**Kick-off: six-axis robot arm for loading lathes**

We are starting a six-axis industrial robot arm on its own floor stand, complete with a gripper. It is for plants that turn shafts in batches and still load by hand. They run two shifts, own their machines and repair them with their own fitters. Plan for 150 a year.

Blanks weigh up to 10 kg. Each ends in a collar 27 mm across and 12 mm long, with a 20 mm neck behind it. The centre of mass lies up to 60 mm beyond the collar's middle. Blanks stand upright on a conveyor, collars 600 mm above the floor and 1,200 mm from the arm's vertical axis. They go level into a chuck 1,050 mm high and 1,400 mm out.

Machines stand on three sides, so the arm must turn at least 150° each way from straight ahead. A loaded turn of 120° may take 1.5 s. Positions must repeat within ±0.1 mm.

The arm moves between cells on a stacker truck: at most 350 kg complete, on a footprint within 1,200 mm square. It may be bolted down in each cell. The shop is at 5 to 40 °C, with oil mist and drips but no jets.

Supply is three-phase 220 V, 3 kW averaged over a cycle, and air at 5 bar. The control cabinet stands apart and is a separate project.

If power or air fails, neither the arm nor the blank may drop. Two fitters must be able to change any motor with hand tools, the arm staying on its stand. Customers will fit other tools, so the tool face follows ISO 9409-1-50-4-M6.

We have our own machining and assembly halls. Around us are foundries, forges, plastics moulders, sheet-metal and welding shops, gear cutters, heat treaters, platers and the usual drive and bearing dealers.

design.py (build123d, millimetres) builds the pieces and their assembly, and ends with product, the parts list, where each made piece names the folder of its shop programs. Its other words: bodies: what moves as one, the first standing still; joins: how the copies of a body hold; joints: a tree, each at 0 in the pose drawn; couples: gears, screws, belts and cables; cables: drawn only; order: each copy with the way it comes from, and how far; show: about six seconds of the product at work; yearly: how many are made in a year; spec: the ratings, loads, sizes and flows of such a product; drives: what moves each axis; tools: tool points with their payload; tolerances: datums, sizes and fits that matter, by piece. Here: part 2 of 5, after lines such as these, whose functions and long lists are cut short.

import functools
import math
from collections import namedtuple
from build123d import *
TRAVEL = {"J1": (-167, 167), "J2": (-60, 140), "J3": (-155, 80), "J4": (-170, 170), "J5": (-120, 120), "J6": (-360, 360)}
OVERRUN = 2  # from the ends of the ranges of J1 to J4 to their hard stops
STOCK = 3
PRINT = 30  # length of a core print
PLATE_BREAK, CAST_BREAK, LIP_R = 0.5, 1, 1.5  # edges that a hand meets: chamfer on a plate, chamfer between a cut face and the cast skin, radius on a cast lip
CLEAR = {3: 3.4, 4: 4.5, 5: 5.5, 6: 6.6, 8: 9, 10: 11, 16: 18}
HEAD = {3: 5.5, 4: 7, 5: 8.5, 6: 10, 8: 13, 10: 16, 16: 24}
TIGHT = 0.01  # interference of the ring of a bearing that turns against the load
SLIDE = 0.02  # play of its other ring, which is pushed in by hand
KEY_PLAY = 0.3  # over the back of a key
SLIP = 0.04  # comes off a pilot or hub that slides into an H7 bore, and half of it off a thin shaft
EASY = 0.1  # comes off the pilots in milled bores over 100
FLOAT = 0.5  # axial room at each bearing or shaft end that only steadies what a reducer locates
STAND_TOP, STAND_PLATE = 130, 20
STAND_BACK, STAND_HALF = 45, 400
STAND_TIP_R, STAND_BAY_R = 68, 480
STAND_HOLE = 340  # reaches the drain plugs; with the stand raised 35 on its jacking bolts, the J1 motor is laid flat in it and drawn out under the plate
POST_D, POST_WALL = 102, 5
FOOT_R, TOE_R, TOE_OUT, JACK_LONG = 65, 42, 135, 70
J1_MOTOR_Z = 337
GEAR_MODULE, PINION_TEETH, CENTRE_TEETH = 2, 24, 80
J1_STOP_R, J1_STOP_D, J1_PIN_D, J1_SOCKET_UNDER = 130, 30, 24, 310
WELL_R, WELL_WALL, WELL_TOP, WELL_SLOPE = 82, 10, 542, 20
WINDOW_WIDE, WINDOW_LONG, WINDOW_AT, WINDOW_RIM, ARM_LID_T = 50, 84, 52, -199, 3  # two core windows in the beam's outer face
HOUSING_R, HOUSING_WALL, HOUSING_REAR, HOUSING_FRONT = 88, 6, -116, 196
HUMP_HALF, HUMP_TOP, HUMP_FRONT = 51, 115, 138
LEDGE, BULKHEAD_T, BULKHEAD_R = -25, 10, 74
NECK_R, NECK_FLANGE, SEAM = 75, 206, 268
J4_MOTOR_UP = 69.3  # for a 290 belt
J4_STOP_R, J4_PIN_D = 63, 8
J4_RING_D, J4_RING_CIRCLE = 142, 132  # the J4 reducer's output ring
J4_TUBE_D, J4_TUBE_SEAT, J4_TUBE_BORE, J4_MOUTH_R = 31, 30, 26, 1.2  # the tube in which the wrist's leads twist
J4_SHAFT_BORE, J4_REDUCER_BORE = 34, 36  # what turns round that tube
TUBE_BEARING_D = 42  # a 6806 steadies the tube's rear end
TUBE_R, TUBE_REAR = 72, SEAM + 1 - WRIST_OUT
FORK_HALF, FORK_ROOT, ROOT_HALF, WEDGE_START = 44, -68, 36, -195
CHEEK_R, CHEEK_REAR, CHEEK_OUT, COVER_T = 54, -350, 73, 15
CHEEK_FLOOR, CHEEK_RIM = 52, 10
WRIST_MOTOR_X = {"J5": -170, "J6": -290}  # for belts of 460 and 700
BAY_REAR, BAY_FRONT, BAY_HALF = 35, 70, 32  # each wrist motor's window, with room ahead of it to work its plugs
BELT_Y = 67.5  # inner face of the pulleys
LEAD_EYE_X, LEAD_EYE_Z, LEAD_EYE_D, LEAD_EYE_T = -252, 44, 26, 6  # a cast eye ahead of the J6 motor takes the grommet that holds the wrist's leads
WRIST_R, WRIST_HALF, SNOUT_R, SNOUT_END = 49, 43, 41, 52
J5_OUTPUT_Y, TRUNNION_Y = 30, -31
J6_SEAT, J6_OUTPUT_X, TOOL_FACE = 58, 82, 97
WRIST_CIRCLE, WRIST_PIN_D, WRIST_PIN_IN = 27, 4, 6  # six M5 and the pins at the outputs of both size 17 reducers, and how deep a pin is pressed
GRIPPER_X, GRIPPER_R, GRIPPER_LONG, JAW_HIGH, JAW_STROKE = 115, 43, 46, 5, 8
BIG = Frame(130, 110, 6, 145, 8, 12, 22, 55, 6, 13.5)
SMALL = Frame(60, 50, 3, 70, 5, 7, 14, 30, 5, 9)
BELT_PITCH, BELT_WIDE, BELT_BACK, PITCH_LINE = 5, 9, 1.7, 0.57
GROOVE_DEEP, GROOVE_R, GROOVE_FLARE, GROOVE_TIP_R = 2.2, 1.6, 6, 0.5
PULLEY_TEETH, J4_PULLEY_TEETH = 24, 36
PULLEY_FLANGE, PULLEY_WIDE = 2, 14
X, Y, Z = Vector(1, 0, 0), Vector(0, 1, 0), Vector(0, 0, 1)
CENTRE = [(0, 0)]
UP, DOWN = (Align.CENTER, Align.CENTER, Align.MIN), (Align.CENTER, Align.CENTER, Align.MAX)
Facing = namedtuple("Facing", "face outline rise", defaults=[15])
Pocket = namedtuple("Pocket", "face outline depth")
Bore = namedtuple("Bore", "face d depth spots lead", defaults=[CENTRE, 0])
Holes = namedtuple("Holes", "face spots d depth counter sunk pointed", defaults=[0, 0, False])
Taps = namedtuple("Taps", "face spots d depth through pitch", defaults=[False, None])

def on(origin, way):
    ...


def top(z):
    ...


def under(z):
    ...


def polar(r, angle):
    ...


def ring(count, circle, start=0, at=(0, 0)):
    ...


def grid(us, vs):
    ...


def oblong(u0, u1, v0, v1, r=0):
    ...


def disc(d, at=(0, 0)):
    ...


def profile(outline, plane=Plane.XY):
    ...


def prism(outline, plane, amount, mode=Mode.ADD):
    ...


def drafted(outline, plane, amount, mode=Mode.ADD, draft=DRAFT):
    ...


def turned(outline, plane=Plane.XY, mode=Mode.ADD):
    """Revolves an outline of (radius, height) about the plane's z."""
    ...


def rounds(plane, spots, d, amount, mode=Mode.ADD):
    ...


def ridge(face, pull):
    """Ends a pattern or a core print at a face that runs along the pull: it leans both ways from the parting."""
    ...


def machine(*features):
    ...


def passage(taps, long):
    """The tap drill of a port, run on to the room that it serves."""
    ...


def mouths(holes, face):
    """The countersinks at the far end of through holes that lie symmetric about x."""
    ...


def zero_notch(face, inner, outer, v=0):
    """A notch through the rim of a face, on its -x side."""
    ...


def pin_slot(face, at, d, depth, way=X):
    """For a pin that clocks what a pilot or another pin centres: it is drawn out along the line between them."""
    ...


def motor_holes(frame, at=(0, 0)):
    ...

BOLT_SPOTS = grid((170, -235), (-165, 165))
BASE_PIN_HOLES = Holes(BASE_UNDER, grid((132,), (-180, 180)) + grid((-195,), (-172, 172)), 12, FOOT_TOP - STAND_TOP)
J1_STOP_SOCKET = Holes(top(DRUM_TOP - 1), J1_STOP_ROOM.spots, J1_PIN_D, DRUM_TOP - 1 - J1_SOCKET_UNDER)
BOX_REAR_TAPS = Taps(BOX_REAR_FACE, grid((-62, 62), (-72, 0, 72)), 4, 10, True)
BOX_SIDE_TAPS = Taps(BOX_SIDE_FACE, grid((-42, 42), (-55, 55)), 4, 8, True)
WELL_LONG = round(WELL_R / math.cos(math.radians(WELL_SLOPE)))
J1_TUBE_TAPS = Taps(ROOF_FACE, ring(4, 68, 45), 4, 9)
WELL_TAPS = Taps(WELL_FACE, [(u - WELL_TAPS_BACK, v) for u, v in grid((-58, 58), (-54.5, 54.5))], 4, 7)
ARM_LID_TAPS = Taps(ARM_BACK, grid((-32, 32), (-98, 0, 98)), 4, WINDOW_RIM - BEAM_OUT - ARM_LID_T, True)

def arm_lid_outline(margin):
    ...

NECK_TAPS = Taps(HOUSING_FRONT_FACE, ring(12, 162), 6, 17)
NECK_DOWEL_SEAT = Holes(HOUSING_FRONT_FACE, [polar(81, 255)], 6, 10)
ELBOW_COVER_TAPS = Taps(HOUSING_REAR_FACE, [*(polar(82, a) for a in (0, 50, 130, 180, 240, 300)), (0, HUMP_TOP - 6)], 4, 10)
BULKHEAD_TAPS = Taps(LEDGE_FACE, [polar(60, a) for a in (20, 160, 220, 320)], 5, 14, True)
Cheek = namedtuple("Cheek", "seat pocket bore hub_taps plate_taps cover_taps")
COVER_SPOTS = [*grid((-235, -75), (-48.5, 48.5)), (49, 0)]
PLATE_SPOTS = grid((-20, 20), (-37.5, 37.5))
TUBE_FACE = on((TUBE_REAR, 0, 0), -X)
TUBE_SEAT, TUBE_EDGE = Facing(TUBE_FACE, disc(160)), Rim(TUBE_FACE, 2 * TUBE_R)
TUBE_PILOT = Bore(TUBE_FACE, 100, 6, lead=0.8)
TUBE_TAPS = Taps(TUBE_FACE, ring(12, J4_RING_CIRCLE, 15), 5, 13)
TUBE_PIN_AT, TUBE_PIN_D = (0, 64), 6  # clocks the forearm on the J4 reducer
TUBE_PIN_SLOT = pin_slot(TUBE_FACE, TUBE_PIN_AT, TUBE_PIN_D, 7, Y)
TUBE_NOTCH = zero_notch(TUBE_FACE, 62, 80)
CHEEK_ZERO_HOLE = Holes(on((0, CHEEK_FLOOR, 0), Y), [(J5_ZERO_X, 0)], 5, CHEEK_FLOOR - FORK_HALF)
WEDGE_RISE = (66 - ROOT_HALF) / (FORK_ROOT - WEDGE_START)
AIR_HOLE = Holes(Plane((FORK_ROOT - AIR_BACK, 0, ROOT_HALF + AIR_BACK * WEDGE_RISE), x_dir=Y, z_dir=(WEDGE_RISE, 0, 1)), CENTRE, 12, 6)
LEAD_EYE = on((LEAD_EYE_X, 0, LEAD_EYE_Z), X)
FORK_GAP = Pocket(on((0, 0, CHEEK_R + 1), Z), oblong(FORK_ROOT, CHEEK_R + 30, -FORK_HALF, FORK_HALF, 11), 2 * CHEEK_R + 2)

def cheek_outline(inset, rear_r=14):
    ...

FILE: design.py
def cheek_cuts(side, axis):
    """The belt pocket of one cheek."""
    rim, floor = on((0, side * CHEEK_OUT, 0), side * Y), on((0, side * CHEEK_FLOOR, 0), side * Y)
    wall = CHEEK_FLOOR - FORK_HALF
    return Cheek(Facing(rim, cheek_outline(-4), STOCK + 2), Pocket(rim, cheek_outline(CHEEK_RIM, 9), CHEEK_OUT - CHEEK_FLOOR), Bore(floor, 62 + SLIDE, wall + STOCK, lead=0.5),
                 Taps(floor, ring(8, 71, 22.5), 4, wall + STOCK, True), Taps(floor, [(WRIST_MOTOR_X[axis] + u, v) for u, v in PLATE_SPOTS], 4, wall + 2, True), Taps(rim, COVER_SPOTS, 4, 11))


CHEEKS = {"J5": cheek_cuts(1, "J5"), "J6": cheek_cuts(-1, "J6")}


def tube(wall, rear):
    """The tapered tube with its two wedge faces, wall inside the skin."""
    root = FORK_ROOT + STOCK - 2 * wall
    with BuildPart() as body:
        turned([(0, rear), (TUBE_R - wall, rear), (63 - wall, root), (0, root)], Plane.YZ)
        for side in (1, -1):
            wedge = [(FORK_ROOT + 20, ROOT_HALF - 20 * WEDGE_RISE - wall), (WEDGE_START - 60, 66 + 60 * WEDGE_RISE - wall), (FORK_ROOT + 20, 90)]
            prism([(x, side * z) for x, z in wedge], on((0, 80, 0), -Y), 160, Mode.SUBTRACT)
    return body.part


@functools.cache
def forearm_body():
    """The forearm as its pattern has it, parted on the middle plane."""
    rear, out = TUBE_REAR - STOCK, CHEEK_OUT + STOCK + 0.5
    inside = on((0, FORK_HALF + CAST_BREAK, 0), -Y)
    with BuildPart() as edge:  # the fork's cheeks and root are cast with a chamfer that is deeper than the stock milled off them
        prism(oblong(FORK_ROOT, 2 * CHEEK_R, -2 * CHEEK_R, 2 * CHEEK_R), inside, 2 * STOCK)
        drafted(cheek_outline(0), inside, 2 * STOCK, Mode.SUBTRACT, 45)
    with BuildPart() as cheek:
        prism(cheek_outline(0), on((0, out + 2, 0), -Y), out - 30)
        drafted(oblong(CHEEK_REAR + 0.1, CHEEK_R + 5, FORK_HALF - 2.5, out), Plane.XY, CHEEK_R + 2, Mode.INTERSECT)
        add(edge.part, mode=Mode.SUBTRACT)
        mirror(about=Plane.XZ)
    with BuildPart() as body:
        add(tube(0, rear - 5))
        drafted(oblong(rear - 0.5, FORK_ROOT + STOCK - 0.5, -90, 90), Plane.XY, TUBE_R + 2, Mode.INTERSECT)
        split(bisect_by=Plane((FORK_ROOT, 0, ROOT_HALF - CAST_BREAK), z_dir=X + Z), keep=Keep.BOTTOM)
        add(cheek.part)
        mirror(about=Plane.XY)
        fillet([e for e in body.edges() if CHEEK_REAR - 1 < (e @ 0.5).X < CHEEK_REAR + 10 and 40 < abs((e @ 0.5).Y) < 70 and e.geom_type in (GeomType.BSPLINE, GeomType.ELLIPSE) and math.hypot((e @ 0.5).Y, (e @ 0.5).Z) < TUBE_R], 4)
    return body.part


@functools.cache
def forearm_core():
    with BuildPart() as core:
        add(tube(5, TUBE_REAR + 20))
        for side in (1, -1):
            prism(oblong(CHEEK_REAR - 1, 0, side * FORK_HALF, side * 90), Plane.XY.offset(-80), 160, Mode.SUBTRACT)
            prism(cheek_outline(CHEEK_RIM + 2, 8), on((0, side * (CHEEK_FLOOR + STOCK), 0), side * Y), CHEEK_OUT - CHEEK_FLOOR + PRINT)
            rounds(on((0, side * (FORK_HALF - 6), 0), side * Y), CENTRE, 56, 20)
        for x in WRIST_MOTOR_X.values():
            prism(oblong(x - BAY_REAR, x + BAY_FRONT, -BAY_HALF, BAY_HALF, 5), on((0, 60, 0), -Y), 120)
        eye = LEAD_EYE_D / 2 + LEAD_EYE_T
        prism(oblong(-eye, eye, -eye, TUBE_R, eye), LEAD_EYE, LEAD_EYE_T, Mode.SUBTRACT)
        fillet(core.edges(Select.NEW), 3)
        rounds(LEAD_EYE, CENTRE, LEAD_EYE_D, LEAD_EYE_T)
        rounds(TUBE_FACE.offset(STOCK + PRINT), CENTRE, 94, -STOCK - PRINT - 25)
        for face in (TUBE_FACE.offset(PRINT), on((0, CHEEK_OUT + PRINT, 0), Y), on((0, -CHEEK_OUT - PRINT, 0), -Y)):
            ridge(face, Z)
    return core.part


def make_forearm():
    with BuildPart() as forearm:
        add(forearm_body())
        add(forearm_core(), mode=Mode.SUBTRACT)
        machine(TUBE_SEAT, TUBE_EDGE, TUBE_PILOT, TUBE_TAPS, TUBE_PIN_SLOT, TUBE_NOTCH, FORK_GAP, AIR_HOLE, CHEEK_ZERO_HOLE, *CHEEKS["J5"], *CHEEKS["J6"])
    return forearm.part


COVER_STOCK = 2
COVER_SEAT = Facing(on((0, 0, 0), -Z), cheek_outline(-6))
COVER_HOLES = Holes(on((0, 0, COVER_T), Z), COVER_SPOTS, CLEAR[4], COVER_T, 7.5, 8)
COVER_MOUTHS = Bore(COVER_HOLES.face, COVER_HOLES.counter, 2, COVER_SPOTS, PLATE_BREAK)


@functools.cache
def cover_body():
    """The belt cover as its pattern has it, parted at the rim."""
    with BuildPart() as body:
        drafted(cheek_outline(0), top(-COVER_STOCK), COVER_T + COVER_STOCK)
        fillet(body.edges().group_by(Axis.Z)[-1], 6)
    return body.part


@functools.cache
def cover_core():
    with BuildPart() as core:
        drafted(cheek_outline(4.5, 9), top(-COVER_STOCK), COVER_T + COVER_STOCK - 4, draft=2)
        fillet(core.edges().group_by(Axis.Z)[-1], 3)
        with Locations(*[(u, v, -COVER_STOCK) for u, v in COVER_SPOTS]):
            Cone(5.5, 6, COVER_T + COVER_STOCK, align=UP, mode=Mode.SUBTRACT)
        drafted(cheek_outline(12, 4), under(-COVER_STOCK), 12, draft=5)
    return core.part


def make_belt_cover():
    with BuildPart() as cover:
        add(cover_body())
        add(cover_core(), mode=Mode.SUBTRACT)
        machine(COVER_SEAT, COVER_HOLES, COVER_MOUTHS)
    return cover.part


# ---------------------------------------------------------------- wrist body

WRIST_LEFT, WRIST_RIGHT, SNOUT_FACE = on((0, WRIST_HALF, 0), Y), on((0, -WRIST_HALF, 0), -Y), on((SNOUT_END, 0, 0), X)
J5_OUTPUT_FACE, TRUNNION_FACE = on((0, J5_OUTPUT_Y, 0), Y), on((0, TRUNNION_Y, 0), -Y)
WRIST_WEB, WASHER_PLATE_T = 6, 2
WRIST_ENDS = [Facing(face, disc(104)) for face in (WRIST_LEFT, WRIST_RIGHT)]
SNOUT_SEAT = Facing(SNOUT_FACE, disc(90))
J5_CASE_ROOM = Bore(WRIST_LEFT, 64, WRIST_HALF - J5_OUTPUT_Y - 2, lead=0.5)
J5_OUTPUT_PILOT = Bore(J5_OUTPUT_FACE.offset(2), 44, 2, lead=0.5)
# Six 12.9 screws on a steel plate grip the J5 output with 73 N m at a friction of 0.1, and two pins bear its 70 N m peak by themselves.
J5_OUTPUT_HOLES = Holes(J5_OUTPUT_FACE, ring(6, WRIST_CIRCLE, 30), CLEAR[5], WRIST_WEB)
J5_PIN_HOLES = Holes(J5_OUTPUT_FACE, ring(2, WRIST_CIRCLE), WRIST_PIN_D, WRIST_WEB)  # the pins are pressed in on the bench, over an anvil in the gear room
TRUNNION_ROOM = Bore(WRIST_RIGHT, 62, WRIST_HALF + TRUNNION_Y, lead=0.5)
RING_SEAT = 1.15  # depth of the recess for an O-ring of 1.5 mm cord round a pilot
TRUNNION_RING_SEAT, CARTRIDGE_RING_SEAT = Bore(TRUNNION_FACE, 44.2, RING_SEAT), Bore(SNOUT_FACE, 38.2, RING_SEAT)
GEAR_ROOM = Bore(TRUNNION_FACE.offset(-RING_SEAT), 40, J5_OUTPUT_Y - WRIST_WEB - TRUNNION_Y - RING_SEAT, lead=0.3)
TRUNNION_TAPS = Taps(TRUNNION_FACE, ring(6, 50, 30), 4, 10.5)
CARTRIDGE_BORE = Bore(SNOUT_FACE.offset(-RING_SEAT), 34, SNOUT_END - 9 - RING_SEAT, lead=0.3)
J6_CASE_TAPS = Taps(SNOUT_FACE, ring(6, 71), 4, 12)
WRIST_PLUG_TAPS = Taps(on((-WRIST_R, 0, 0), -X), [(-12, 0), (12, 0)], 8, 12)  # grease inlet and outlet of the gear room, free when the wrist is bent
WRIST_GREASE_WAYS = passage(WRIST_PLUG_TAPS, WRIST_R - 18)
WRIST_ZERO_HOLE = Holes(WRIST_LEFT, CHEEK_ZERO_HOLE.spots, CHEEK_ZERO_HOLE.d, 8)
J6_ZERO_HOLE = Holes(top(SNOUT_R), [(SNOUT_END - 7, 0)], 5, 8)  # at the zero of J6, a gauge with two pins joins this hole and the flange's


@functools.cache
def wrist_pattern():
    half, end = WRIST_HALF + STOCK, SNOUT_END + STOCK
    with BuildPart() as body:
        turned([(0, -half - 1), (WRIST_R, -half - 1), (WRIST_R, half + 1), (0, half + 1)], on((0, 0, 0), Y))
        turned([(0, 0), (SNOUT_R, 0), (SNOUT_R, end + 1), (0, end + 1)], Plane.YZ)
        fillet([e for e in body.edges() if e.geom_type == GeomType.BSPLINE], 3)
        for face in (on((0, half, 0), Y), on((0, -half, 0), -Y), on((end, 0, 0), X)):
            ridge(face, Z)
    return body.part


@functools.cache
def wrist_core():
    end = WRIST_HALF + 2 + PRINT
    with BuildPart() as core:
        turned([(0, -end), (28, -end), (28, TRUNNION_Y - 2), (17.5, TRUNNION_Y - 2), (17.5, J5_OUTPUT_Y - WRIST_WEB - 2), (0, J5_OUTPUT_Y - WRIST_WEB - 2)], on((0, 0, 0), Y))
        rounds(Plane.YZ, CENTRE, 29, SNOUT_END + PRINT + 1)
        for face in (on((0, 1 - end, 0), -Y), SNOUT_FACE.offset(PRINT)):
            ridge(face, Z)
    return core.part


def make_wrist_body():
    with BuildPart() as wrist:
        add(wrist_pattern())
        add(wrist_core(), mode=Mode.SUBTRACT)
        machine(*WRIST_ENDS, SNOUT_SEAT, J5_CASE_ROOM, J5_OUTPUT_PILOT, J5_OUTPUT_HOLES, J5_PIN_HOLES)
        machine(TRUNNION_ROOM, GEAR_ROOM, TRUNNION_TAPS, CARTRIDGE_BORE, J6_CASE_TAPS, TRUNNION_RING_SEAT, CARTRIDGE_RING_SEAT)
        machine(WRIST_PLUG_TAPS, WRIST_GREASE_WAYS, WRIST_ZERO_HOLE, J6_ZERO_HOLE)
    return wrist.part


# ---------------------------------------------------------------- stand

STAND_TAPS = Taps(top(STAND_PLATE), [(x + STAND_BACK, y) for x, y in BOLT_SPOTS], 16, STAND_PLATE, True)
STAND_PIN_HOLES = Holes(top(STAND_PLATE), [(x + STAND_BACK, -v) for x, v in BASE_PIN_HOLES.spots[2:]], BASE_PIN_HOLES.d, STAND_PLATE)
STAND_MOUTHS = [mouths(holes, under(0)) for holes in (STAND_TAPS, STAND_PIN_HOLES)]
BOTTOM_TAPS = Taps(under(0), ring(4, STAND_HOLE + 24, 45, (STAND_BACK, 0)), 5, 12)
TOE_TAP = Taps(top(STAND_PLATE), [(TOE_OUT, 0)], 16, STAND_PLATE, True)
POST_LONG = STAND_TOP - 2 * STAND_PLATE


def stand_sketch():
    bay = STAND_HALF + math.sqrt((STAND_BAY_R + STAND_TIP_R) ** 2 - STAND_HALF**2)
    tip = Vector(STAND_HALF, STAND_HALF)
    u, v, _ = tip + (Vector(0, bay) - tip).normalized() * STAND_TIP_R
    with BuildSketch() as plate:
        with BuildLine():
            for k in range(4):
                a, b, c, d = (Vector(p).rotate(Axis.Z, 90 * k) for p in ((v, u), tip + Vector(polar(STAND_TIP_R, 45)), (u, v), (-u, v)))
                ThreePointArc(a, b, c)
                RadiusArc(c, d, STAND_BAY_R)
        make_face()
        with Locations((STAND_BACK, 0)):
            Circle(STAND_HOLE / 2, mode=Mode.SUBTRACT)
    return plate.sketch


def make_stand_plate():
    with BuildPart() as plate:
        extrude(stand_sketch(), STAND_PLATE, dir=Z)
        chamfer(plate.edges().filter_by(Plane.XY), PLATE_BREAK)
        machine(STAND_TAPS, STAND_PIN_HOLES, *STAND_MOUTHS, BOTTOM_TAPS)
    return plate.part


def make_stand_post():
    with BuildPart() as post:
        Cylinder(POST_D / 2, POST_LONG, align=UP)
        Cylinder(POST_D / 2 - POST_WALL, POST_LONG, align=UP, mode=Mode.SUBTRACT)
    return post.part


def loop(r0, r1, span):
    """The outline round two circles, at x = 0 and x = span."""
    angle = math.degrees(math.acos((r0 - r1) / span))
    a, b = Vector(polar(r0, angle)), Vector(span, 0) + Vector(polar(r1, angle))
    with BuildSketch() as sketch:
        with BuildLine():
            ThreePointArc(a, (-r0, 0), (a.X, -a.Y))
            Line((a.X, -a.Y), (b.X, -b.Y))
            ThreePointArc((b.X, -b.Y), (span + r1, 0), b)
            Line(b, a)
        make_face()
    return sketch.sketch


FOOT_VENT = Holes(top(STAND_PLATE), CENTRE, 22, STAND_PLATE)  # lets the welded post breathe


def make_foot_plate():
    with BuildPart() as foot:
        extrude(loop(FOOT_R, TOE_R, TOE_OUT), STAND_PLATE)
        machine(TOE_TAP, FOOT_VENT)
    return foot.part


# ---------------------------------------------------------------- flat covers and plates

PANEL_T, LID_T, MOTOR_PLATE_T, CONNECTOR_PLATE_T = 3, 4, 5, 5
GASKET_T = 1  # under each cover: closed-cell NBR of 2, squeezed by half
CELL_D, CELL_LONG, CELL_AT = 14.5, 50.5, -19  # ER14505 at its largest
CLAMP_T, CLAMP_WIDE, CLAMP_HALF, TAB_HALF, TAB_LONG = 1, 30, 27, 11, 7
PAD_T, CLAMP_HIGH, CLAMP_SPAN, CLAMP_END = 2, CELL_D + 1.4, CELL_D + 0.5, CELL_LONG / 2 + 0.25  # the foam pad is squeezed by 30%
BOARD_LONG, BOARD_WIDE, BOARD_T, BOARD_AT, STANDOFF = 64, 30, 1.6, 28, 8
BOARD_SPOTS = grid((-28, 28), (-11, 11))
CELL_PLUGS, BACKUP_PLUGS = [(17, -6), (17, 6)], grid((-19.5, -10), (-9, 0, 9))  # one backup socket for each encoder

PANEL_OUTLINE = oblong(-72, 72, -81, 81, 8)
PANEL_WINDOW = oblong(-18, 18, -56, 56, 3)  # cut-out of a size 24B heavy-duty connector
PANEL_HOLES = Holes(top(CONNECTOR_PLATE_T), BOX_REAR_TAPS.spots, 5, CONNECTOR_PLATE_T)

PANEL_TAPS = Taps(top(CONNECTOR_PLATE_T), grid((-16, 16), (-65, 65)), 4, CONNECTOR_PLATE_T, True)


BOTTOM_HOLES = Holes(top(PANEL_T), BOTTOM_TAPS.spots, 6, PANEL_T)


def bottom_cover_sketch():
    with BuildSketch() as cover:
        with Locations((STAND_BACK, 0)):
            Circle(STAND_HOLE / 2 + 22)
    return cover.sketch


def make_bottom_cover():
    with BuildPart() as cover:
        extrude(bottom_cover_sketch(), PANEL_T)
        chamfer(cover.edges().filter_by(Plane.XY), PLATE_BREAK)
        machine(BOTTOM_HOLES)
    return cover.part


def make_connector_plate():
    with BuildPart() as plate:
        prism(PANEL_OUTLINE, Plane.XY, CONNECTOR_PLATE_T)
        prism(PANEL_WINDOW, Plane.XY, CONNECTOR_PLATE_T, Mode.SUBTRACT)
        machine(PANEL_HOLES, PANEL_TAPS)
    return plate.part


HATCH_OUTLINE = oblong(-50, 50, -62, 62, 8)
HATCH_HOLES = Holes(top(PANEL_T), BOX_SIDE_TAPS.spots, CLEAR[4], PANEL_T)
HATCH_STANDOFFS = Holes(top(PANEL_T), [(u, v + BOARD_AT) for u, v in BOARD_SPOTS], 4.2, PANEL_T)
CLAMP_SPOTS = [(0, -22.5), (0, 22.5)]
HATCH_TAPS = Taps(top(PANEL_T), [(u, v + CELL_AT) for u, v in CLAMP_SPOTS], 3, PANEL_T, True)


def make_battery_cover():
    with BuildPart() as cover:
        prism(HATCH_OUTLINE, Plane.XY, PANEL_T)
        machine(HATCH_HOLES, HATCH_STANDOFFS, HATCH_TAPS)
    return cover.part


def make_cell_clamp():
    t, w, h = CLAMP_T, CLAMP_SPAN, CLAMP_HIGH
    outer = [(CLAMP_HALF, 0), (CLAMP_HALF, t), (w + t, t, t), (w + t, h + t, 2 * t)]
    inner = [(w, h, t), (w, 0, 2 * t)]
    mirrored = lambda points: [(-u, *rest) for u, *rest in reversed(points)]
    with BuildPart() as clamp:
        prism(outer + mirrored(outer) + mirrored(inner) + inner, Plane.YZ.offset(-CLAMP_WIDE / 2), CLAMP_WIDE)
        end, low = CLAMP_END, h - TAB_LONG
        outer, inner = [(end + t, low), (end + t, h + t, 2 * t)], [(end, h, t), (end, low)]
        prism(outer + mirrored(outer) + mirrored(inner) + inner, Plane.XZ.offset(-TAB_HALF), 2 * TAB_HALF)
        machine(Holes(top(t), CLAMP_SPOTS, CLEAR[3], t))
    return clamp.part


def make_battery_board():
    with BuildPart() as board:
        prism(oblong(-BOARD_LONG / 2, BOARD_LONG / 2, -BOARD_WIDE / 2, BOARD_WIDE / 2, 2), Plane.XY, BOARD_T)
        machine(Holes(top(BOARD_T), BOARD_SPOTS, 3.2, BOARD_T))
    return board.part


WELL_LID_OUTLINE = oblong(-WELL_LONG, WELL_LONG, -WELL_R, WELL_R, WELL_R)
WELL_LID_HOLES = Holes(top(LID_T), WELL_TAPS.spots, CLEAR[4], LID_T)


def make_turret_cover():
    with BuildPart() as cover:
        prism(WELL_LID_OUTLINE, Plane.XY, LID_T)
        machine(WELL_LID_HOLES)
    return cover.part


def make_arm_cover():
    with BuildPart() as cover:
        prism(arm_lid_outline(0), Plane.XY, ARM_LID_T)
        machine(Holes(top(ARM_LID_T), ARM_LID_TAPS.spots, CLEAR[4], ARM_LID_T))
    return cover.part


ELBOW_LID_HOLES = Holes(top(LID_T), ELBOW_COVER_TAPS.spots, CLEAR[4], LID_T)


def elbow_lid_sketch():
    with BuildSketch() as lid:
        Circle(HOUSING_R)
        add(profile(oblong(-HUMP_HALF, HUMP_HALF, 0, HUMP_TOP - 0.5, 7)))
    return lid.sketch


def make_elbow_cover():
    with BuildPart() as cover:
        extrude(elbow_lid_sketch(), LID_T)
        machine(ELBOW_LID_HOLES)
    return cover.part


def make_gasket(outline, window, holes):
    """Lies under a cover, with the cover's outline and holes."""
    with BuildPart() as gasket:
        prism(outline, Plane.XY, GASKET_T)
        prism(window, Plane.XY, GASKET_T, Mode.SUBTRACT)
        machine(holes)
    return gasket.part


def make_elbow_gasket():
    with BuildPart() as gasket:
        extrude(elbow_lid_sketch(), GASKET_T)
        rounds(Plane.XY, CENTRE, 2 * (HOUSING_R - 11), GASKET_T, Mode.SUBTRACT)
        prism(oblong(-40, 40, 0, HUMP_TOP - 11.5, 3), Plane.XY, GASKET_T, Mode.SUBTRACT)
        machine(ELBOW_LID_HOLES)
    return gasket.part


MOTOR_PLATE_TAPS = Taps(top(MOTOR_PLATE_T), motor_holes(SMALL), 5, MOTOR_PLATE_T, True)
TENSION = 4  # travel of a motor in its slots


def motor_plate_sketch():
    with BuildSketch() as plate:
        RectangleRounded(66, 86, 4)
        Circle(SMALL.spigot / 2 + 0.1, mode=Mode.SUBTRACT)
        with Locations(*PLATE_SPOTS):
            SlotCenterToCenter(TENSION, CLEAR[4], mode=Mode.SUBTRACT)
    return plate.sketch


def make_motor_plate():
    with BuildPart() as plate:
        extrude(motor_plate_sketch(), MOTOR_PLATE_T)
        machine(MOTOR_PLATE_TAPS)
    return plate.part


# The J4 motor is screwed to a plate that slides on a step of the bulkhead; the screws that lock it stand 12 clear of the belt
J4_PLATE_T, J4_PLATE_HALF, J4_PLATE_SUNK = 6, (40, 31), 5
J4_PLATE_TAPS = Taps(top(J4_PLATE_T), motor_holes(SMALL), 5, J4_PLATE_T, True)
J4_LOCK_TAPS = J4_PLATE_TAPS._replace(spots=[(u, v) for v in (15, -15) for u in (-35, 35)])


def make_j4_motor_plate():
    u, v = J4_PLATE_HALF
    with BuildPart() as plate:
        prism(oblong(-u, u, -v, v, 4), Plane.XY, J4_PLATE_T)
        rounds(Plane.XY, CENTRE, SMALL.spigot + 0.2, J4_PLATE_T, Mode.SUBTRACT)
        machine(J4_PLATE_TAPS, J4_LOCK_TAPS)
    return plate.part


WASHER_PLATE_HOLES = Holes(top(WASHER_PLATE_T), J5_OUTPUT_HOLES.spots, CLEAR[5], WASHER_PLATE_T)


def make_j5_washer_plate():  # spreads the load of the screws' heads over the wrist body's web
    with BuildPart() as plate:
        rounds(Plane.XY, CENTRE, 38, WASHER_PLATE_T)
        machine(WASHER_PLATE_HOLES)
    return plate.part


STOP_PLATE_T = 8
STOP_PLATE_HOLES = Holes(top(STOP_PLATE_T), TUBE_TAPS.spots[8:10], CLEAR[5], STOP_PLATE_T)
J4_PIN_HOLE = Holes(top(STOP_PLATE_T), [(0, -J4_STOP_R)], J4_PIN_D, STOP_PLATE_T)


def make_j4_stop_plate():  # carries the J4 stop pin, under two of the forearm's screws
    with BuildPart() as plate:
        with BuildSketch():
            with BuildLine(mode=Mode.PRIVATE):
                middle = CenterArc((0, 0), J4_STOP_R + 1, 254, 32)
            SlotArc(middle, 14)
        extrude(amount=STOP_PLATE_T, dir=Z)
        machine(STOP_PLATE_HOLES, J4_PIN_HOLE)
    return plate.part


def slot(at, wide):
    return oblong(at[0] - wide / 2, at[0] + wide / 2, at[1] - (wide + TENSION) / 2, at[1] + (wide + TENSION) / 2, wide / 2)


BULKHEAD_FRONT, BULKHEAD_LEAD = under(0), 0.5
LANE = 53  # the wrist's leads pass so far under the J4 line
SOCKET_TAPS = Taps(top(BULKHEAD_T), grid((-30, 30), (-LANE,)), 3, BULKHEAD_T, True)
BULKHEAD_BEARING = Bore(BULKHEAD_FRONT, 52 + SLIDE, 7 + FLOAT, lead=0.5)
BULKHEAD_BORE = Bore(BULKHEAD_FRONT.offset(-BULKHEAD_BEARING.depth), 48, BULKHEAD_T - BULKHEAD_BEARING.depth)
BULKHEAD_WAYS = [Pocket(BULKHEAD_FRONT, slot((0, -J4_MOTOR_UP), SMALL.shaft + 12), BULKHEAD_T), Pocket(BULKHEAD_FRONT, oblong(-25.5, 25.5, LANE - 13.5, LANE + 13.5, 8), BULKHEAD_T)]
BULKHEAD_STEP = Pocket(BULKHEAD_FRONT, oblong(1 - BULKHEAD_R, BULKHEAD_R - 1, -112, -35, 8), J4_PLATE_SUNK)
BULKHEAD_SLOTS = [Pocket(BULKHEAD_FRONT.offset(-J4_PLATE_SUNK), slot((u, v - J4_MOTOR_UP), CLEAR[5]), BULKHEAD_T - J4_PLATE_SUNK) for u, v in J4_LOCK_TAPS.spots]
BULKHEAD_HOLES = Holes(BULKHEAD_FRONT, [(u, -v) for u, v in BULKHEAD_TAPS.spots], CLEAR[5], BULKHEAD_T)


def bulkhead_sketch():
    with BuildSketch() as plate:
        Circle(BULKHEAD_R - EASY / 2)
        add(profile(oblong(-41, 41, 0, 102, 8)))
        fillet([v for v in plate.vertices() if 60 < v.Y < 70], 10)
    return plate.sketch


def make_bulkhead():
    with BuildPart() as plate:
        extrude(bulkhead_sketch(), BULKHEAD_T)
        chamfer(plate.edges().group_by(Axis.Z)[0], BULKHEAD_LEAD)
        machine(BULKHEAD_BEARING, BULKHEAD_BORE, BULKHEAD_STEP, *BULKHEAD_WAYS, *BULKHEAD_SLOTS, BULKHEAD_HOLES, SOCKET_TAPS)
    return plate.part


# ---------------------------------------------------------------- turned pieces

def steps(*rows):
    """One wall of a turned piece, from rows (diameter, from, to, chamfer at from, chamfer at to); a bore's chamfers are negative."""
    points = []
    for d, start, end, *edge in rows:
        a, b = (*edge, 0, 0)[:2]
        points += [(d / 2 - a, start)] * bool(a) + [(d / 2, start + abs(a)), (d / 2, end - abs(b))] + [(d / 2 - b, end)] * bool(b)
    return points


Turned = namedtuple("Turned", "outside inside", defaults=[None])


CENTRE_DEEP = 2.5


def centred(outside):
    """A solid shaft with a 60 degree centre hole in its lower end."""
    low, high = outside[0][1], outside[-1][1]
    return Turned(outside, [(CENTRE_DEEP * math.tan(math.radians(30)), low), (0, low + CENTRE_DEEP), (0, high)])


def lathe(piece):
    inside = piece.inside or [(0, piece.outside[0][1]), (0, piece.outside[-1][1])]
    turned(piece.outside + inside[::-1])


def radial(r, z, angle=0):
    """The face that touches a cylinder about z."""
    return Plane((*polar(r, angle), z), x_dir=Z, z_dir=(*polar(1, angle), 0))


def flat(d, deep, start, end):
    """A flat for a set screw, on the +x side of a shaft."""
    return Pocket(radial(d / 2, 0), oblong(start, end, -d / 2, d / 2), deep)


def keyway(frame, start, end):
    prism(oblong(0, frame.key_top + KEY_PLAY, -frame.key / 2, frame.key / 2), top(start), end - start, Mode.SUBTRACT)


def flank(module, teeth, backlash, root):
    """Points (radius, angle from the tooth's middle) up a 20 degree involute."""
    pitch_r = module * teeth / 2
    base, involute = pitch_r * math.cos(math.radians(20)), lambda a: math.tan(a) - a
    half = (math.pi * module / 2 - backlash) / (2 * pitch_r) + involute(math.radians(20))
    start = max(base, root)
    radii = [start + (pitch_r + module - start) * k / 4 for k in range(5)]
    return [(r, math.degrees(half - involute(math.acos(base / r)))) for r in radii]


BACKLASH = 0.08


def spur_teeth(teeth, start, end):
    """Cuts the teeth, the first with its middle on +x."""
    root, step = GEAR_MODULE * (teeth / 2 - 1.25), 360 / teeth
    side = flank(GEAR_MODULE, teeth, BACKLASH, root)
    (low_r, low_a), (tip_r, tip_a) = side[0], side[-1]
    with BuildLine() as tooth:
        Spline([polar(r, -a) for r, a in side])
        Polyline(polar(tip_r, -tip_a), polar(tip_r + 0.5, 0), polar(tip_r, tip_a))
        Spline([polar(r, a) for r, a in side])
        Polyline([polar(r, a) for r, a in dict.fromkeys([(low_r, low_a), (root, low_a), (root, step - low_a), (low_r, step - low_a)])])
    gaps = Face(Wire.make_circle(tip_r + 3), [Wire([edge.rotate(Axis.Z, k * step) for k in range(teeth) for edge in tooth.edges()])])
    extrude(Pos(0, 0, start) * gaps, end - start, dir=Z, mode=Mode.SUBTRACT)


PINION_FOOT, PINION_LONG, PINION_FACE = J1_MOTOR_Z + 8, 48, (21, 43)
PINION = Turned(steps((38, 0, PINION_FACE[0], 0.5), (GEAR_MODULE * (PINION_TEETH + 2), *PINION_FACE), (38, PINION_FACE[1], PINION_LONG, 0, 0.5)), steps((BIG.shaft, 0, PINION_LONG, -0.5, -0.5)))


def make_j1_pinion():
    with BuildPart() as pinion:
        lathe(PINION)
        spur_teeth(PINION_TEETH, *PINION_FACE)
        keyway(BIG, 0, PINION_LONG)
    return pinion.part


CENTRE_FOOT, CENTRE_FACE, CENTRE_SEAT, CENTRE_REGISTER = 355, (13, 31), 60 + TIGHT, 70
CENTRE_GEAR = Turned(steps((CENTRE_SEAT, 0, 10, 0.5), (66, 10, CENTRE_FACE[0]), (GEAR_MODULE * (CENTRE_TEETH + 2), *CENTRE_FACE)), steps((53, 0, 28, -0.5), (CENTRE_REGISTER, 28, CENTRE_FACE[1], 0, -0.5)))
CENTRE_HOLES = Holes(under(CENTRE_FACE[0]), ring(6, 90), CLEAR[5], CENTRE_FACE[1] - CENTRE_FACE[0], 9.5, 6)
CENTRE_VENTS = Holes(under(CENTRE_FACE[0]), ring(6, 130, 30), CLEAR[6], CENTRE_FACE[1] - CENTRE_FACE[0])  # let the grease through


def make_j1_centre_gear():
    with BuildPart() as gear:
        lathe(CENTRE_GEAR)
        spur_teeth(CENTRE_TEETH, *CENTRE_FACE)
        machine(CENTRE_HOLES, CENTRE_VENTS)
    return gear.part


J1_TUBE = Turned(steps((50 - SLIP, -146, 0, 1), (78, 0, 4, 0, 0.5)), steps((44, -146, 4, -1, -2)))
J1_TUBE_HOLES = Holes(top(4), J1_TUBE_TAPS.spots, CLEAR[4], 4)


def make_j1_cable_tube():
    with BuildPart() as tube:
        lathe(J1_TUBE)
        machine(J1_TUBE_HOLES)
    return tube.part


# The J1 stop is a pin of tough steel, with heights from the deck. It bears the drive's peak torque; struck at full speed and reach (330 J), it bends by 15 degrees at 22 kN and is changed.
J1_PIN_TOP, J1_SLEEVE_HIGH = 73, 20
J1_STOP_PIN = Turned(steps((J1_PIN_D - SLIP, -J1_STOP_SOCKET.depth, 0, 1), (J1_PIN_D + 4, 0, 3, 0, 1.5), (J1_PIN_D, 3, J1_PIN_TOP, 0, 1)))
J1_PULLER_TAP = Taps(top(J1_PIN_TOP), CENTRE, 8, 12)


def make_j1_stop_pin():
    with BuildPart() as pin:
        lathe(J1_STOP_PIN)
        machine(J1_PULLER_TAP)
    return pin.part


# The J4 pieces have their z along the J4 line, and their heights are the elbow's x.
NECK_REAR, J4_RING_X, DISC_REAR, J4_OUTPUT_X, DISC_FRONT = 190, 235, 261, 263, SEAM + 1
J4_STOP_X, J4_PILOT = 221, 58
GUARD_D, GUARD_WALL, GUARD_REAR, GUARD_FRONT = 60, 2, LEDGE + 1, 201
NECK = Turned(steps((134 - EASY, NECK_REAR, HOUSING_FRONT, 0.8), (2 * HOUSING_R, HOUSING_FRONT, NECK_FLANGE, 0.5, 1.5), (2 * NECK_R, NECK_FLANGE, SEAM, 0, 1.5)),
              steps((GUARD_D + 0.3, NECK_REAR, GUARD_FRONT, -0.5), (J4_PILOT, GUARD_FRONT, NECK_FLANGE, 0, -0.5), (118, NECK_FLANGE, J4_STOP_X), (J4_RING_D + 1, J4_STOP_X, SEAM, 0, -0.5)))
NECK_HOLES = Holes(top(NECK_FLANGE), NECK_TAPS.spots, CLEAR[6], NECK_FLANGE - HOUSING_FRONT)
NECK_DOWEL_HOLE = NECK_HOLES._replace(spots=NECK_DOWEL_SEAT.spots, d=NECK_DOWEL_SEAT.d)
NECK_NOTCH = zero_notch(top(SEAM), 64, 82)
J4_CASE_HOLES = Holes(under(NECK_REAR), ring(16, 100), CLEAR[5], NECK_FLANGE - NECK_REAR)
J4_SIGHT_HOLE = Holes(radial(NECK_R, J4_RING_X + 2, 90), CENTRE, 8, 4)  # shows the stop plate at the zero of J4

# The J4 stop pin runs in a slot, whose ends are the stops. It bears the motor's peak torque, and bends at 500 N m, before the reducer's teeth jump
SLOT_WIDE, SLOT_DEEP = J4_PIN_D + 2, 10
SLOT_HALF = TRAVEL["J4"][1] + OVERRUN - math.degrees((SLOT_WIDE - J4_PIN_D) / 2 / J4_STOP_R)


def make_neck():
    with BuildPart() as neck:
        lathe(NECK)
        with BuildSketch(top(J4_STOP_X)):
            with BuildLine(mode=Mode.PRIVATE):
                track = CenterArc((0, 0), J4_STOP_R, 90 - SLOT_HALF, 2 * SLOT_HALF)
            SlotArc(track, SLOT_WIDE)
        extrude(amount=SLOT_DEEP, dir=-Z, mode=Mode.SUBTRACT)
        machine(NECK_HOLES, NECK_DOWEL_HOLE, NECK_NOTCH, J4_CASE_HOLES, J4_SIGHT_HOLE)
    return neck.part


def make_j4_shaft_guard():  # keeps the harness off the hollow shaft
    with BuildPart() as guard:
        rounds(top(GUARD_REAR), CENTRE, GUARD_D, GUARD_FRONT - GUARD_REAR)
        rounds(top(GUARD_REAR), CENTRE, GUARD_D - 2 * GUARD_WALL, GUARD_FRONT - GUARD_REAR, Mode.SUBTRACT)
    return guard.part


J4_DISC = Turned(steps((J4_RING_D, DISC_REAR, DISC_FRONT, 0.5, 0.5), (100 - SLIP, DISC_FRONT, DISC_FRONT + 4, 0, 0.8)), steps((86, DISC_REAR, J4_OUTPUT_X, -0.5), (J4_TUBE_SEAT, J4_OUTPUT_X, DISC_FRONT + 4, -0.5, -1)))
J4_DISC_HOLES = Holes(under(DISC_REAR), TUBE_TAPS.spots, CLEAR[5], DISC_FRONT - DISC_REAR)
J4_DISC_PIN_HOLE = J4_DISC_HOLES._replace(spots=[TUBE_PIN_AT], d=CLEAR[TUBE_PIN_D])


def make_j4_output_disc():
    with BuildPart() as output:
        lathe(J4_DISC)
        machine(J4_DISC_HOLES, J4_DISC_PIN_HOLE)
    return output.part


J4_BELT_X, J4_SHAFT_END = LEDGE - SMALL.reach + PULLEY_WIDE, 190
J4_SHAFT_REAR = J4_BELT_X - PULLEY_WIDE
J4_SHAFT = Turned(steps((40 - SLIP, J4_SHAFT_REAR, LEDGE - 9, 0.5), (40 + TIGHT, LEDGE - 9, LEDGE), (43, LEDGE, 172 - FLOAT, 0, 0.5), (40 - SLIP, 172 - FLOAT, J4_SHAFT_END - FLOAT, 0, 0.5)),
                  steps((J4_SHAFT_BORE, J4_SHAFT_REAR, J4_SHAFT_END - FLOAT)))
J4_FLAT_DEEP = 0.5
J4_SHAFT_FLATS = [flat(40, J4_FLAT_DEEP, x - 4, x + 4) for x in (J4_BELT_X - 6, J4_SHAFT_END - 9)]
J4_TUBE_REAR, J4_TUBE_FRONT = J4_SHAFT_REAR - 12, DISC_FRONT + 4
J4_TUBE = Turned(steps((J4_TUBE_SEAT - SLIDE, J4_TUBE_REAR, J4_SHAFT_REAR - 3, 0.5), (J4_TUBE_D, J4_SHAFT_REAR - 3, J4_OUTPUT_X), (J4_TUBE_SEAT - SLIP, J4_OUTPUT_X, J4_TUBE_FRONT, 0, 0.5)),
                 [(J4_TUBE_BORE / 2, end, J4_MOUTH_R) for end in (J4_TUBE_REAR, J4_TUBE_FRONT)])


def make_j4_hollow_shaft():
    with BuildPart() as shaft:
        lathe(J4_SHAFT)
        machine(*J4_SHAFT_FLATS)
    return shaft.part


def make_j4_cable_tube():  # its bore and its round mouths are coated with PTFE
    with BuildPart() as tube:
        lathe(J4_TUBE)
    return tube.part


def pulley_d(teeth):
    return round(teeth * BELT_PITCH / math.pi - 2 * PITCH_LINE, 1)


def pulley_blank(teeth, bore):
    """One flange each; the two pulleys of a belt have theirs on opposite sides."""
    return Turned(steps((pulley_d(teeth) + 6, 0, PULLEY_FLANGE, 0.3, 0.3), (pulley_d(teeth), PULLEY_FLANGE, PULLEY_WIDE, 0, 0.3)), steps((bore, 0, PULLEY_WIDE, -0.3, -0.3)))


def set_screw_tap(teeth, bore):
    return Taps(radial(pulley_d(teeth) / 2, 8), CENTRE, 4, (pulley_d(teeth) - bore) / 2 + 1, True)


def groove_flank(teeth, off=0):
    """The +y half of an HTD 5M groove on +x, so far off the metal: its bottom, both ends of its straight flank, and the end of its round tip."""
    rim, along, across = pulley_d(teeth) / 2, Vector(polar(1, GROOVE_FLARE)), Vector(polar(1, GROOVE_FLARE + 90))
    centre = X * (rim - GROOVE_DEEP + GROOVE_R)
    foot = centre + across * (GROOVE_R + GROOVE_TIP_R)
    straight = math.sqrt((rim - GROOVE_TIP_R) ** 2 - foot.dot(across) ** 2) - foot.dot(along)
    start, tip = centre + across * (GROOVE_R - off), foot + along * straight
    return centre - X * (GROOVE_R - off), start, start + along * straight, tip + tip.normalized() * (GROOVE_TIP_R + off)


def belt_grooves(teeth):
    bottom, start, end, tip = groove_flank(teeth)
    with BuildSketch() as groove:
        with BuildLine():
            RadiusArc(bottom, start, GROOVE_R)
            Line(start, end)
            RadiusArc(end, tip, -GROOVE_TIP_R)
            Polyline(tip, tip + X, (tip.X + 1, 0))
            mirror(about=Plane.XZ)
        make_face()
    with BuildSketch(top(PULLEY_FLANGE)) as grooves:
        with PolarLocations(0, teeth):
            add(groove.sketch)
    extrude(grooves.sketch, PULLEY_WIDE - PULLEY_FLANGE, dir=Z, mode=Mode.SUBTRACT)


MOTOR_PULLEY, WRIST_PULLEY = pulley_blank(PULLEY_TEETH, SMALL.shaft), pulley_blank(PULLEY_TEETH, 10)
# The tube's bearing is held by a retaining ring DIN 472 42 x 1.75, and pressed so that the aluminium still grips it at 60 C
CIRCLIP_T, CIRCLIP_GROOVE, CIRCLIP_D, CIRCLIP_BORE, CIRCLIP_AT = 1.75, 1.85, 44.5, 36.5, -11
J4_PULLEY = Turned(steps((53, -16, 0, 0.5)) + pulley_blank(J4_PULLEY_TEETH, 40).outside, steps((TUBE_BEARING_D - 2 * TIGHT, -16, -3, -0.5), (37, -3, 0), (40, 0, PULLEY_WIDE, 0, -0.5)))


def make_motor_pulley():
    with BuildPart() as pulley:
        lathe(MOTOR_PULLEY)
        belt_grooves(PULLEY_TEETH)
        keyway(SMALL, 0, PULLEY_WIDE)
        machine(set_screw_tap(PULLEY_TEETH, SMALL.shaft))
    return pulley.part


def make_wrist_pulley():
    with BuildPart() as pulley:
        lathe(WRIST_PULLEY)
        belt_grooves(PULLEY_TEETH)
        machine(set_screw_tap(PULLEY_TEETH, 10))
    return pulley.part


def make_j4_pulley():
    with BuildPart() as pulley:
        lathe(J4_PULLEY)
        rounds(top(CIRCLIP_AT - CIRCLIP_GROOVE / 2), CENTRE, CIRCLIP_D, CIRCLIP_GROOVE, Mode.SUBTRACT)
        belt_grooves(J4_PULLEY_TEETH)
        machine(set_screw_tap(J4_PULLEY_TEETH, 40))
    return pulley.part


# Trunnion, cap, cartridge and the two shafts have their heights from the wrist centre.
MITRE_BACK, MITRE_SCREW_AT, TRUNNION_END = 27, 22.5, 58
CROSS_SEAL_START, CROSS_SEAL_END, GENERATOR_END = 34, 41, 65
CROSS_SEAT_D, CROSS_TRACK_D, CROSS_TRACK = 10 + TIGHT, 9.95, (MITRE_BACK + 6, TRUNNION_END - 6)  # the seal's track is 10 h11 to DIN 3760, hardened and plunge ground; the outer bearing passes it freely
TRUNNION = Turned(steps((40 - SLIP, MITRE_BACK, -TRUNNION_Y, 0.5), (60, -TRUNNION_Y, 38, 0.3, 0.3), (42.5, 38, FORK_HALF), (40 + TIGHT, FORK_HALF, TRUNNION_END, 0, 0.5)),
                  steps((22 + SLIDE, MITRE_BACK, MITRE_BACK + 6, -0.3), (19, MITRE_BACK + 6, CROSS_SEAL_END, -0.3), (17.5, CROSS_SEAL_END, TRUNNION_END - 6), (22 + SLIDE, TRUNNION_END - 6, TRUNNION_END, 0, -0.3)))
TRUNNION_HOLES = Holes(top(38), TRUNNION_TAPS.spots, CLEAR[4], 38 + TRUNNION_Y)
CAP = Turned(steps((79, CHEEK_FLOOR, CHEEK_FLOOR + 10, 0.5, 0.5)), steps((62.5, CHEEK_FLOOR, FORK_HALF + 12 + FLOAT, -0.5), (56, FORK_HALF + 12 + FLOAT, CHEEK_FLOOR + 10, 0, -0.5)))
CAP_HOLES = Holes(top(CHEEK_FLOOR + 10), CHEEKS["J6"].hub_taps.spots, CLEAR[4], 10)
CARTRIDGE = Turned(steps((34 - SLIP, MITRE_BACK, SNOUT_END, 0.5), (79, SNOUT_END, J6_SEAT, 0.3, 0.3)),
                   steps((22 + SLIDE, MITRE_BACK, MITRE_BACK + 6, -0.3), (19, MITRE_BACK + 6, 47), (22 + SLIDE, 47, J6_SEAT - 3, 0, -0.3), (48, J6_SEAT - 3, J6_SEAT, 0, -0.5)))
CARTRIDGE_HOLES = Holes(top(J6_SEAT), J6_CASE_TAPS.spots, CLEAR[4], J6_SEAT - SNOUT_END)
CROSS_SHAFT = centred(steps((10 - SLIP / 2, 13, MITRE_BACK, 0.5), (CROSS_SEAT_D, MITRE_BACK, CROSS_TRACK[0]), (CROSS_TRACK_D, *CROSS_TRACK), (CROSS_SEAT_D, CROSS_TRACK[1], TRUNNION_END),
                            (13, TRUNNION_END, BELT_Y), (10 - SLIP / 2, BELT_Y, BELT_Y + PULLEY_WIDE, 0, 0.5)))
CROSS_FLATS = [flat(10, 0.5, at - 3, at + 3) for at in (MITRE_SCREW_AT, BELT_Y + 6)]
PINION_SHAFT = centred(steps((10 - SLIP / 2, 13, MITRE_BACK, 0.5), (10 + TIGHT, MITRE_BACK, 53), (13, 53, 55), (8 - SLIP / 2, 55, GENERATOR_END - 0.5, 0, 0.5)))
GENERATOR_TAP = Taps(top(GENERATOR_END - 0.5), CENTRE, 3, 8)
PINION_FLATS = [flat(10, 0.5, MITRE_SCREW_AT - 3, MITRE_SCREW_AT + 3), flat(8, 1, 55.5, GENERATOR_END)]


def make_trunnion():
    with BuildPart() as trunnion:
        lathe(TRUNNION)
        machine(TRUNNION_HOLES)
    return trunnion.part


def make_bearing_cap():
    with BuildPart() as cap:
        lathe(CAP)
        machine(CAP_HOLES)
    return cap.part


def make_j6_cartridge():
    with BuildPart() as cartridge:
        lathe(CARTRIDGE)
        machine(CARTRIDGE_HOLES)
    return cartridge.part


def make_cross_shaft():
    with BuildPart() as shaft:
        lathe(CROSS_SHAFT)
        machine(*CROSS_FLATS)
    return shaft.part


def make_j6_pinion_shaft():
    with BuildPart() as shaft:
        lathe(PINION_SHAFT)
        machine(*PINION_FLATS, GENERATOR_TAP)
    return shaft.part


# Tool flange to ISO 9409-1-50-4-M6
FLANGE_REAR, FLANGE_D, TOOL_CIRCLE, RECESS_FLOOR = J6_OUTPUT_X - 2, 63, 50, TOOL_FACE - 6.5
TOOL_FLANGE = Turned(steps((FLANGE_D - SLIP, FLANGE_REAR, TOOL_FACE, 0.5, 0.5)), steps((40, FLANGE_REAR, J6_OUTPUT_X, -0.5), (12, J6_OUTPUT_X, RECESS_FLOOR), (31.5, RECESS_FLOOR, TOOL_FACE, 0, -0.5)))
# Six 12.9 screws grip the J6 output with 73 N m at a friction of 0.1; the rooms of their heads scallop the recess
J6_OUTPUT_HOLES = Holes(top(RECESS_FLOOR - 5.2), ring(6, WRIST_CIRCLE, 30), CLEAR[5], RECESS_FLOOR - 5.2 - J6_OUTPUT_X)
J6_HEAD_ROOMS = Bore(top(TOOL_FACE), 9, TOOL_FACE - J6_OUTPUT_HOLES.face.origin.Z, J6_OUTPUT_HOLES.spots)
J6_PIN_AT = (15.5, 0)
J6_PIN_SEAT = Holes(under(J6_OUTPUT_X), [J6_PIN_AT], WRIST_PIN_D, WRIST_PIN_IN + 0.5)
TOOL_TAPS = Taps(top(TOOL_FACE), ring(4, TOOL_CIRCLE, 45), 6, TOOL_FACE - FLANGE_REAR, True)
TOOL_PIN_HOLE = Holes(top(TOOL_FACE), [(0, TOOL_CIRCLE / 2)], 6, TOOL_FACE - FLANGE_REAR)

# The gripper's adapter is the rotor of a two-way air union, so that no tube turns with J6. Its ring stands on the J6 reducer; between three seals lie two channels
# The seals are PTFE rotary seals on a ground, hard anodised and polished land; they drag 1.1 N m without air and 2.5 N m at 5 bar.
J6_CASE_FRONT, LAND_D, LAND_REAR, COLLAR_REAR, UNION_D = 76, 75, 83, 103, 88
UNION_SEALS, UNION_CHANNELS, UNION_GROOVE, SEAL_D, AIR_WAY = (86, 93, 100), (89.5, 96.5), 2.2, LAND_D + 4.9, 2.5
UNION_LIP, UNION_BORE = J6_CASE_FRONT + 3.5, LAND_D + 0.4
UNION_RING = Turned(steps((UNION_D, J6_CASE_FRONT - 2.5, COLLAR_REAR - 0.5, 1.5, 0.5)),
                    steps((79, J6_CASE_FRONT - 2.5, J6_CASE_FRONT, -0.3), (FLANGE_D + 1, J6_CASE_FRONT, UNION_LIP), (UNION_BORE, UNION_LIP, COLLAR_REAR - 0.5, 0, -0.3)))
UNION_GROOVES = [(SEAL_D, z) for z in UNION_SEALS] + [(UNION_BORE + 2, z) for z in UNION_CHANNELS]
UNION_HOLES = Holes(top(UNION_LIP), ring(3, 69.4, 30), CLEAR[3], UNION_LIP - J6_CASE_FRONT)
VALVE_SEAT = Facing(radial(UNION_D / 2 - 0.8, UNION_SEALS[1], 180), oblong(-26, 16, -16, 16, 5), 1)
UNION_PORTS = Taps(VALVE_SEAT.face, [(z - UNION_SEALS[1], 0) for z in UNION_CHANNELS], 3, 5.5, True)
ADAPTER = Turned(steps((LAND_D, LAND_REAR, COLLAR_REAR, 1), (2 * GRIPPER_R, COLLAR_REAR, GRIPPER_X, 0.3, 0.5), (36 - SLIP, GRIPPER_X, GRIPPER_X + 2, 0, 0.5)),
                 steps((FLANGE_D, LAND_REAR, TOOL_FACE, -0.5), (25, TOOL_FACE, GRIPPER_X + 2)))
AIR_R = (LAND_D + FLANGE_D) / 4
ADAPTER_INLETS = [Bore(radial(LAND_D / 2, z, angle), AIR_WAY, LAND_D / 2 - AIR_R, lead=0.6) for z, angle in zip(UNION_CHANNELS, (180, 0))]  # countersunk, so that the seals slide over them
ADAPTER_OUTLETS = [Holes(top(GRIPPER_X), [polar(AIR_R, angle)], AIR_WAY, GRIPPER_X - z + 2, 5.2, 0.75) for z, angle in zip(UNION_CHANNELS, (180, 0))]
ADAPTER_HOLES = Holes(top(GRIPPER_X), TOOL_TAPS.spots, CLEAR[6], GRIPPER_X - TOOL_FACE, 11, GRIPPER_X - TOOL_FACE - 6.5)

ADAPTER_PIN_SLOT = pin_slot(under(TOOL_FACE), (0, -TOOL_CIRCLE / 2), TOOL_PIN_HOLE.d, 9, Y)
JAW_START, GRIPPER_CIRCLE = 90, 72  # the screws of a bore 63 gripper pass outside its cylinder; a pin sets its ports over the outlets
ADAPTER_TAPS = Taps(top(GRIPPER_X), ring(3, GRIPPER_CIRCLE, JAW_START + 60), 5, 9)
GRIPPER_PIN_SEAT = Holes(top(GRIPPER_X), [(0, GRIPPER_CIRCLE / 2)], WRIST_PIN_D, 7)


def make_tool_flange():
    with BuildPart() as flange:
        lathe(TOOL_FLANGE)
        machine(J6_HEAD_ROOMS, J6_OUTPUT_HOLES, J6_PIN_SEAT, TOOL_TAPS, TOOL_PIN_HOLE)
    return flange.part


def make_gripper_adapter():
    with BuildPart() as adapter:
        lathe(ADAPTER)
        machine(ADAPTER_HOLES, ADAPTER_PIN_SLOT, ADAPTER_TAPS, GRIPPER_PIN_SEAT, *ADAPTER_INLETS, *ADAPTER_OUTLETS)
    return adapter.part


def make_union_ring():
    with BuildPart() as union:
        lathe(UNION_RING)
        for d, z in UNION_GROOVES:
            rounds(top(z - UNION_GROOVE / 2), CENTRE, d, UNION_GROOVE, Mode.SUBTRACT)
        machine(UNION_HOLES, VALVE_SEAT, UNION_PORTS)
    return union.part


FINGER_IN, FINGER_POST, FINGER_OUT, FINGER_HALF, FINGER_STEP, FINGER_HIGH = 11, 33, 43, 9, 8, 26
FINGER_OUTLINE = oblong(FINGER_IN, FINGER_OUT, -FINGER_HALF, FINGER_HALF, 3)
FINGER_TIP = oblong(FINGER_IN, FINGER_POST, -FINGER_HALF, FINGER_HALF, 3)
FINGER_HOLES = [Holes(top(FINGER_HIGH), [(24, 0)], CLEAR[4], FINGER_HIGH, 8, FINGER_HIGH - FINGER_STEP), Holes(top(FINGER_STEP), [(38, 0)], CLEAR[4], FINGER_STEP)]
# The pad lies in a notch, so that a claw at the finger's tip reaches 2.5 behind a collar of the part: its weight and its tilt are held by form
GRIP_PAD_WIDE, GRIP_PAD_HIGH, GRIP_PAD_T, CLAW_T, CLAW_REACH = 16, 12, 3, 7, 2.5
GRIP_AT = FINGER_HIGH - CLAW_T - GRIP_PAD_HIGH / 2
GRIP_PAD_SEAT = Pocket(on((FINGER_IN, 0, GRIP_AT), -X), oblong(-FINGER_HALF - 6, FINGER_HALF + 6, -GRIP_PAD_HIGH / 2 - 0.1, GRIP_PAD_HIGH / 2 + 0.1, 5), GRIP_PAD_T + CLAW_REACH)


def make_finger():
    with BuildPart() as finger:
        prism(FINGER_OUTLINE, Plane.XY, FINGER_STEP)
        prism(FINGER_TIP, Plane.XY, FINGER_HIGH)
        machine(*FINGER_HOLES, GRIP_PAD_SEAT)
    return finger.part


# ---------------------------------------------------------------- bought units, drawn to their outsides and mounting faces

RUN = 0.05  # between the parts of a unit that turn on each other


def solid_of(outline, *features):
    with BuildPart() as piece:
        turned(outline)
        machine(*features)
    return piece.part


def sleeve(bore, d, start, end):
    return [(bore / 2, start), (d / 2, start), (d / 2, end), (bore / 2, end)]


def room(outline):
    """Hollows a part for the one that turns in it."""
    with BuildSketch(Plane.XZ) as grown:
        add(profile(outline))
        offset(amount=RUN, kind=Kind.INTERSECTION)
        split(bisect_by=Plane.YZ)
    revolve(grown.sketch, Axis.Z, mode=Mode.SUBTRACT)


def unit_part(wall, bore, inside, *features):
    with BuildPart() as piece:
        turned(closed(wall, bore))
        for inner in inside:
            room(closed(inner))
        machine(*features)
    return piece.part


def closed(wall, bore=0):
    return wall + [(bore / 2, wall[-1][1]), (bore / 2, wall[0][1])]


def ring_groove(d, z):
    """Groove in a pilot of diameter d for an O-ring of 3 mm cord."""
    turned(sleeve(d - 5, d + 1, z - 2.1, z + 2.1), mode=Mode.SUBTRACT)


def grooved(part, face, bore):
    """A reducer's output, with the groove in its face for an O-ring of 2 mm cord."""
    with BuildPart() as output:
        add(part)
        turned(sleeve(bore - 0.4, bore + 5.2, -1.5, 0), face, Mode.SUBTRACT)
    return output.part


# Servo motors: flange face at z = 0, shaft toward +z, sockets on +x
BIG_BODY, BIG_LONG, BIG_CAP = 136, 205, 82
BIG_SOCKETS = [radial(BIG.side / 2, -108), radial(BIG_CAP / 2, -164)]
SHELLS = 28, 24  # the power socket and the encoder's take different plugs
SMALL_LONG = {200: 110, 400: 135}


def rotor_wall(frame, core, long):
    collar = frame.step + 2 * (frame is BIG)
    return steps((frame.shaft, 12 - long, 20 - long * 0.75), (core, 20 - long * 0.75, -25), (frame.shaft + 8, -25, collar), (frame.shaft - SLIP / 2, collar, frame.reach, 0, 0.5))


def servo_case(frame, body, long, core):
    half, notch = frame.side / 2, HEAD[frame.screw] + 4
    with BuildPart() as case:
        prism(oblong(-half, half, -half, half, frame.side / 7), top(0), -frame.flange)
        with BuildSketch() as section:
            add(profile(oblong(-half, half, -half, half)))
            chamfer(section.vertices(), frame.side / 5)
            with Locations(*motor_holes(frame)):
                Circle(notch / 2 + 1, mode=Mode.SUBTRACT)
        extrude(section.sketch, -body)
        turned(closed(steps((frame.spigot - (EASY if frame is BIG else SLIP), 0, frame.step, 0, 0.5))))
        machine(Holes(top(0), motor_holes(frame), CLEAR[frame.screw], frame.flange))
    return case.part
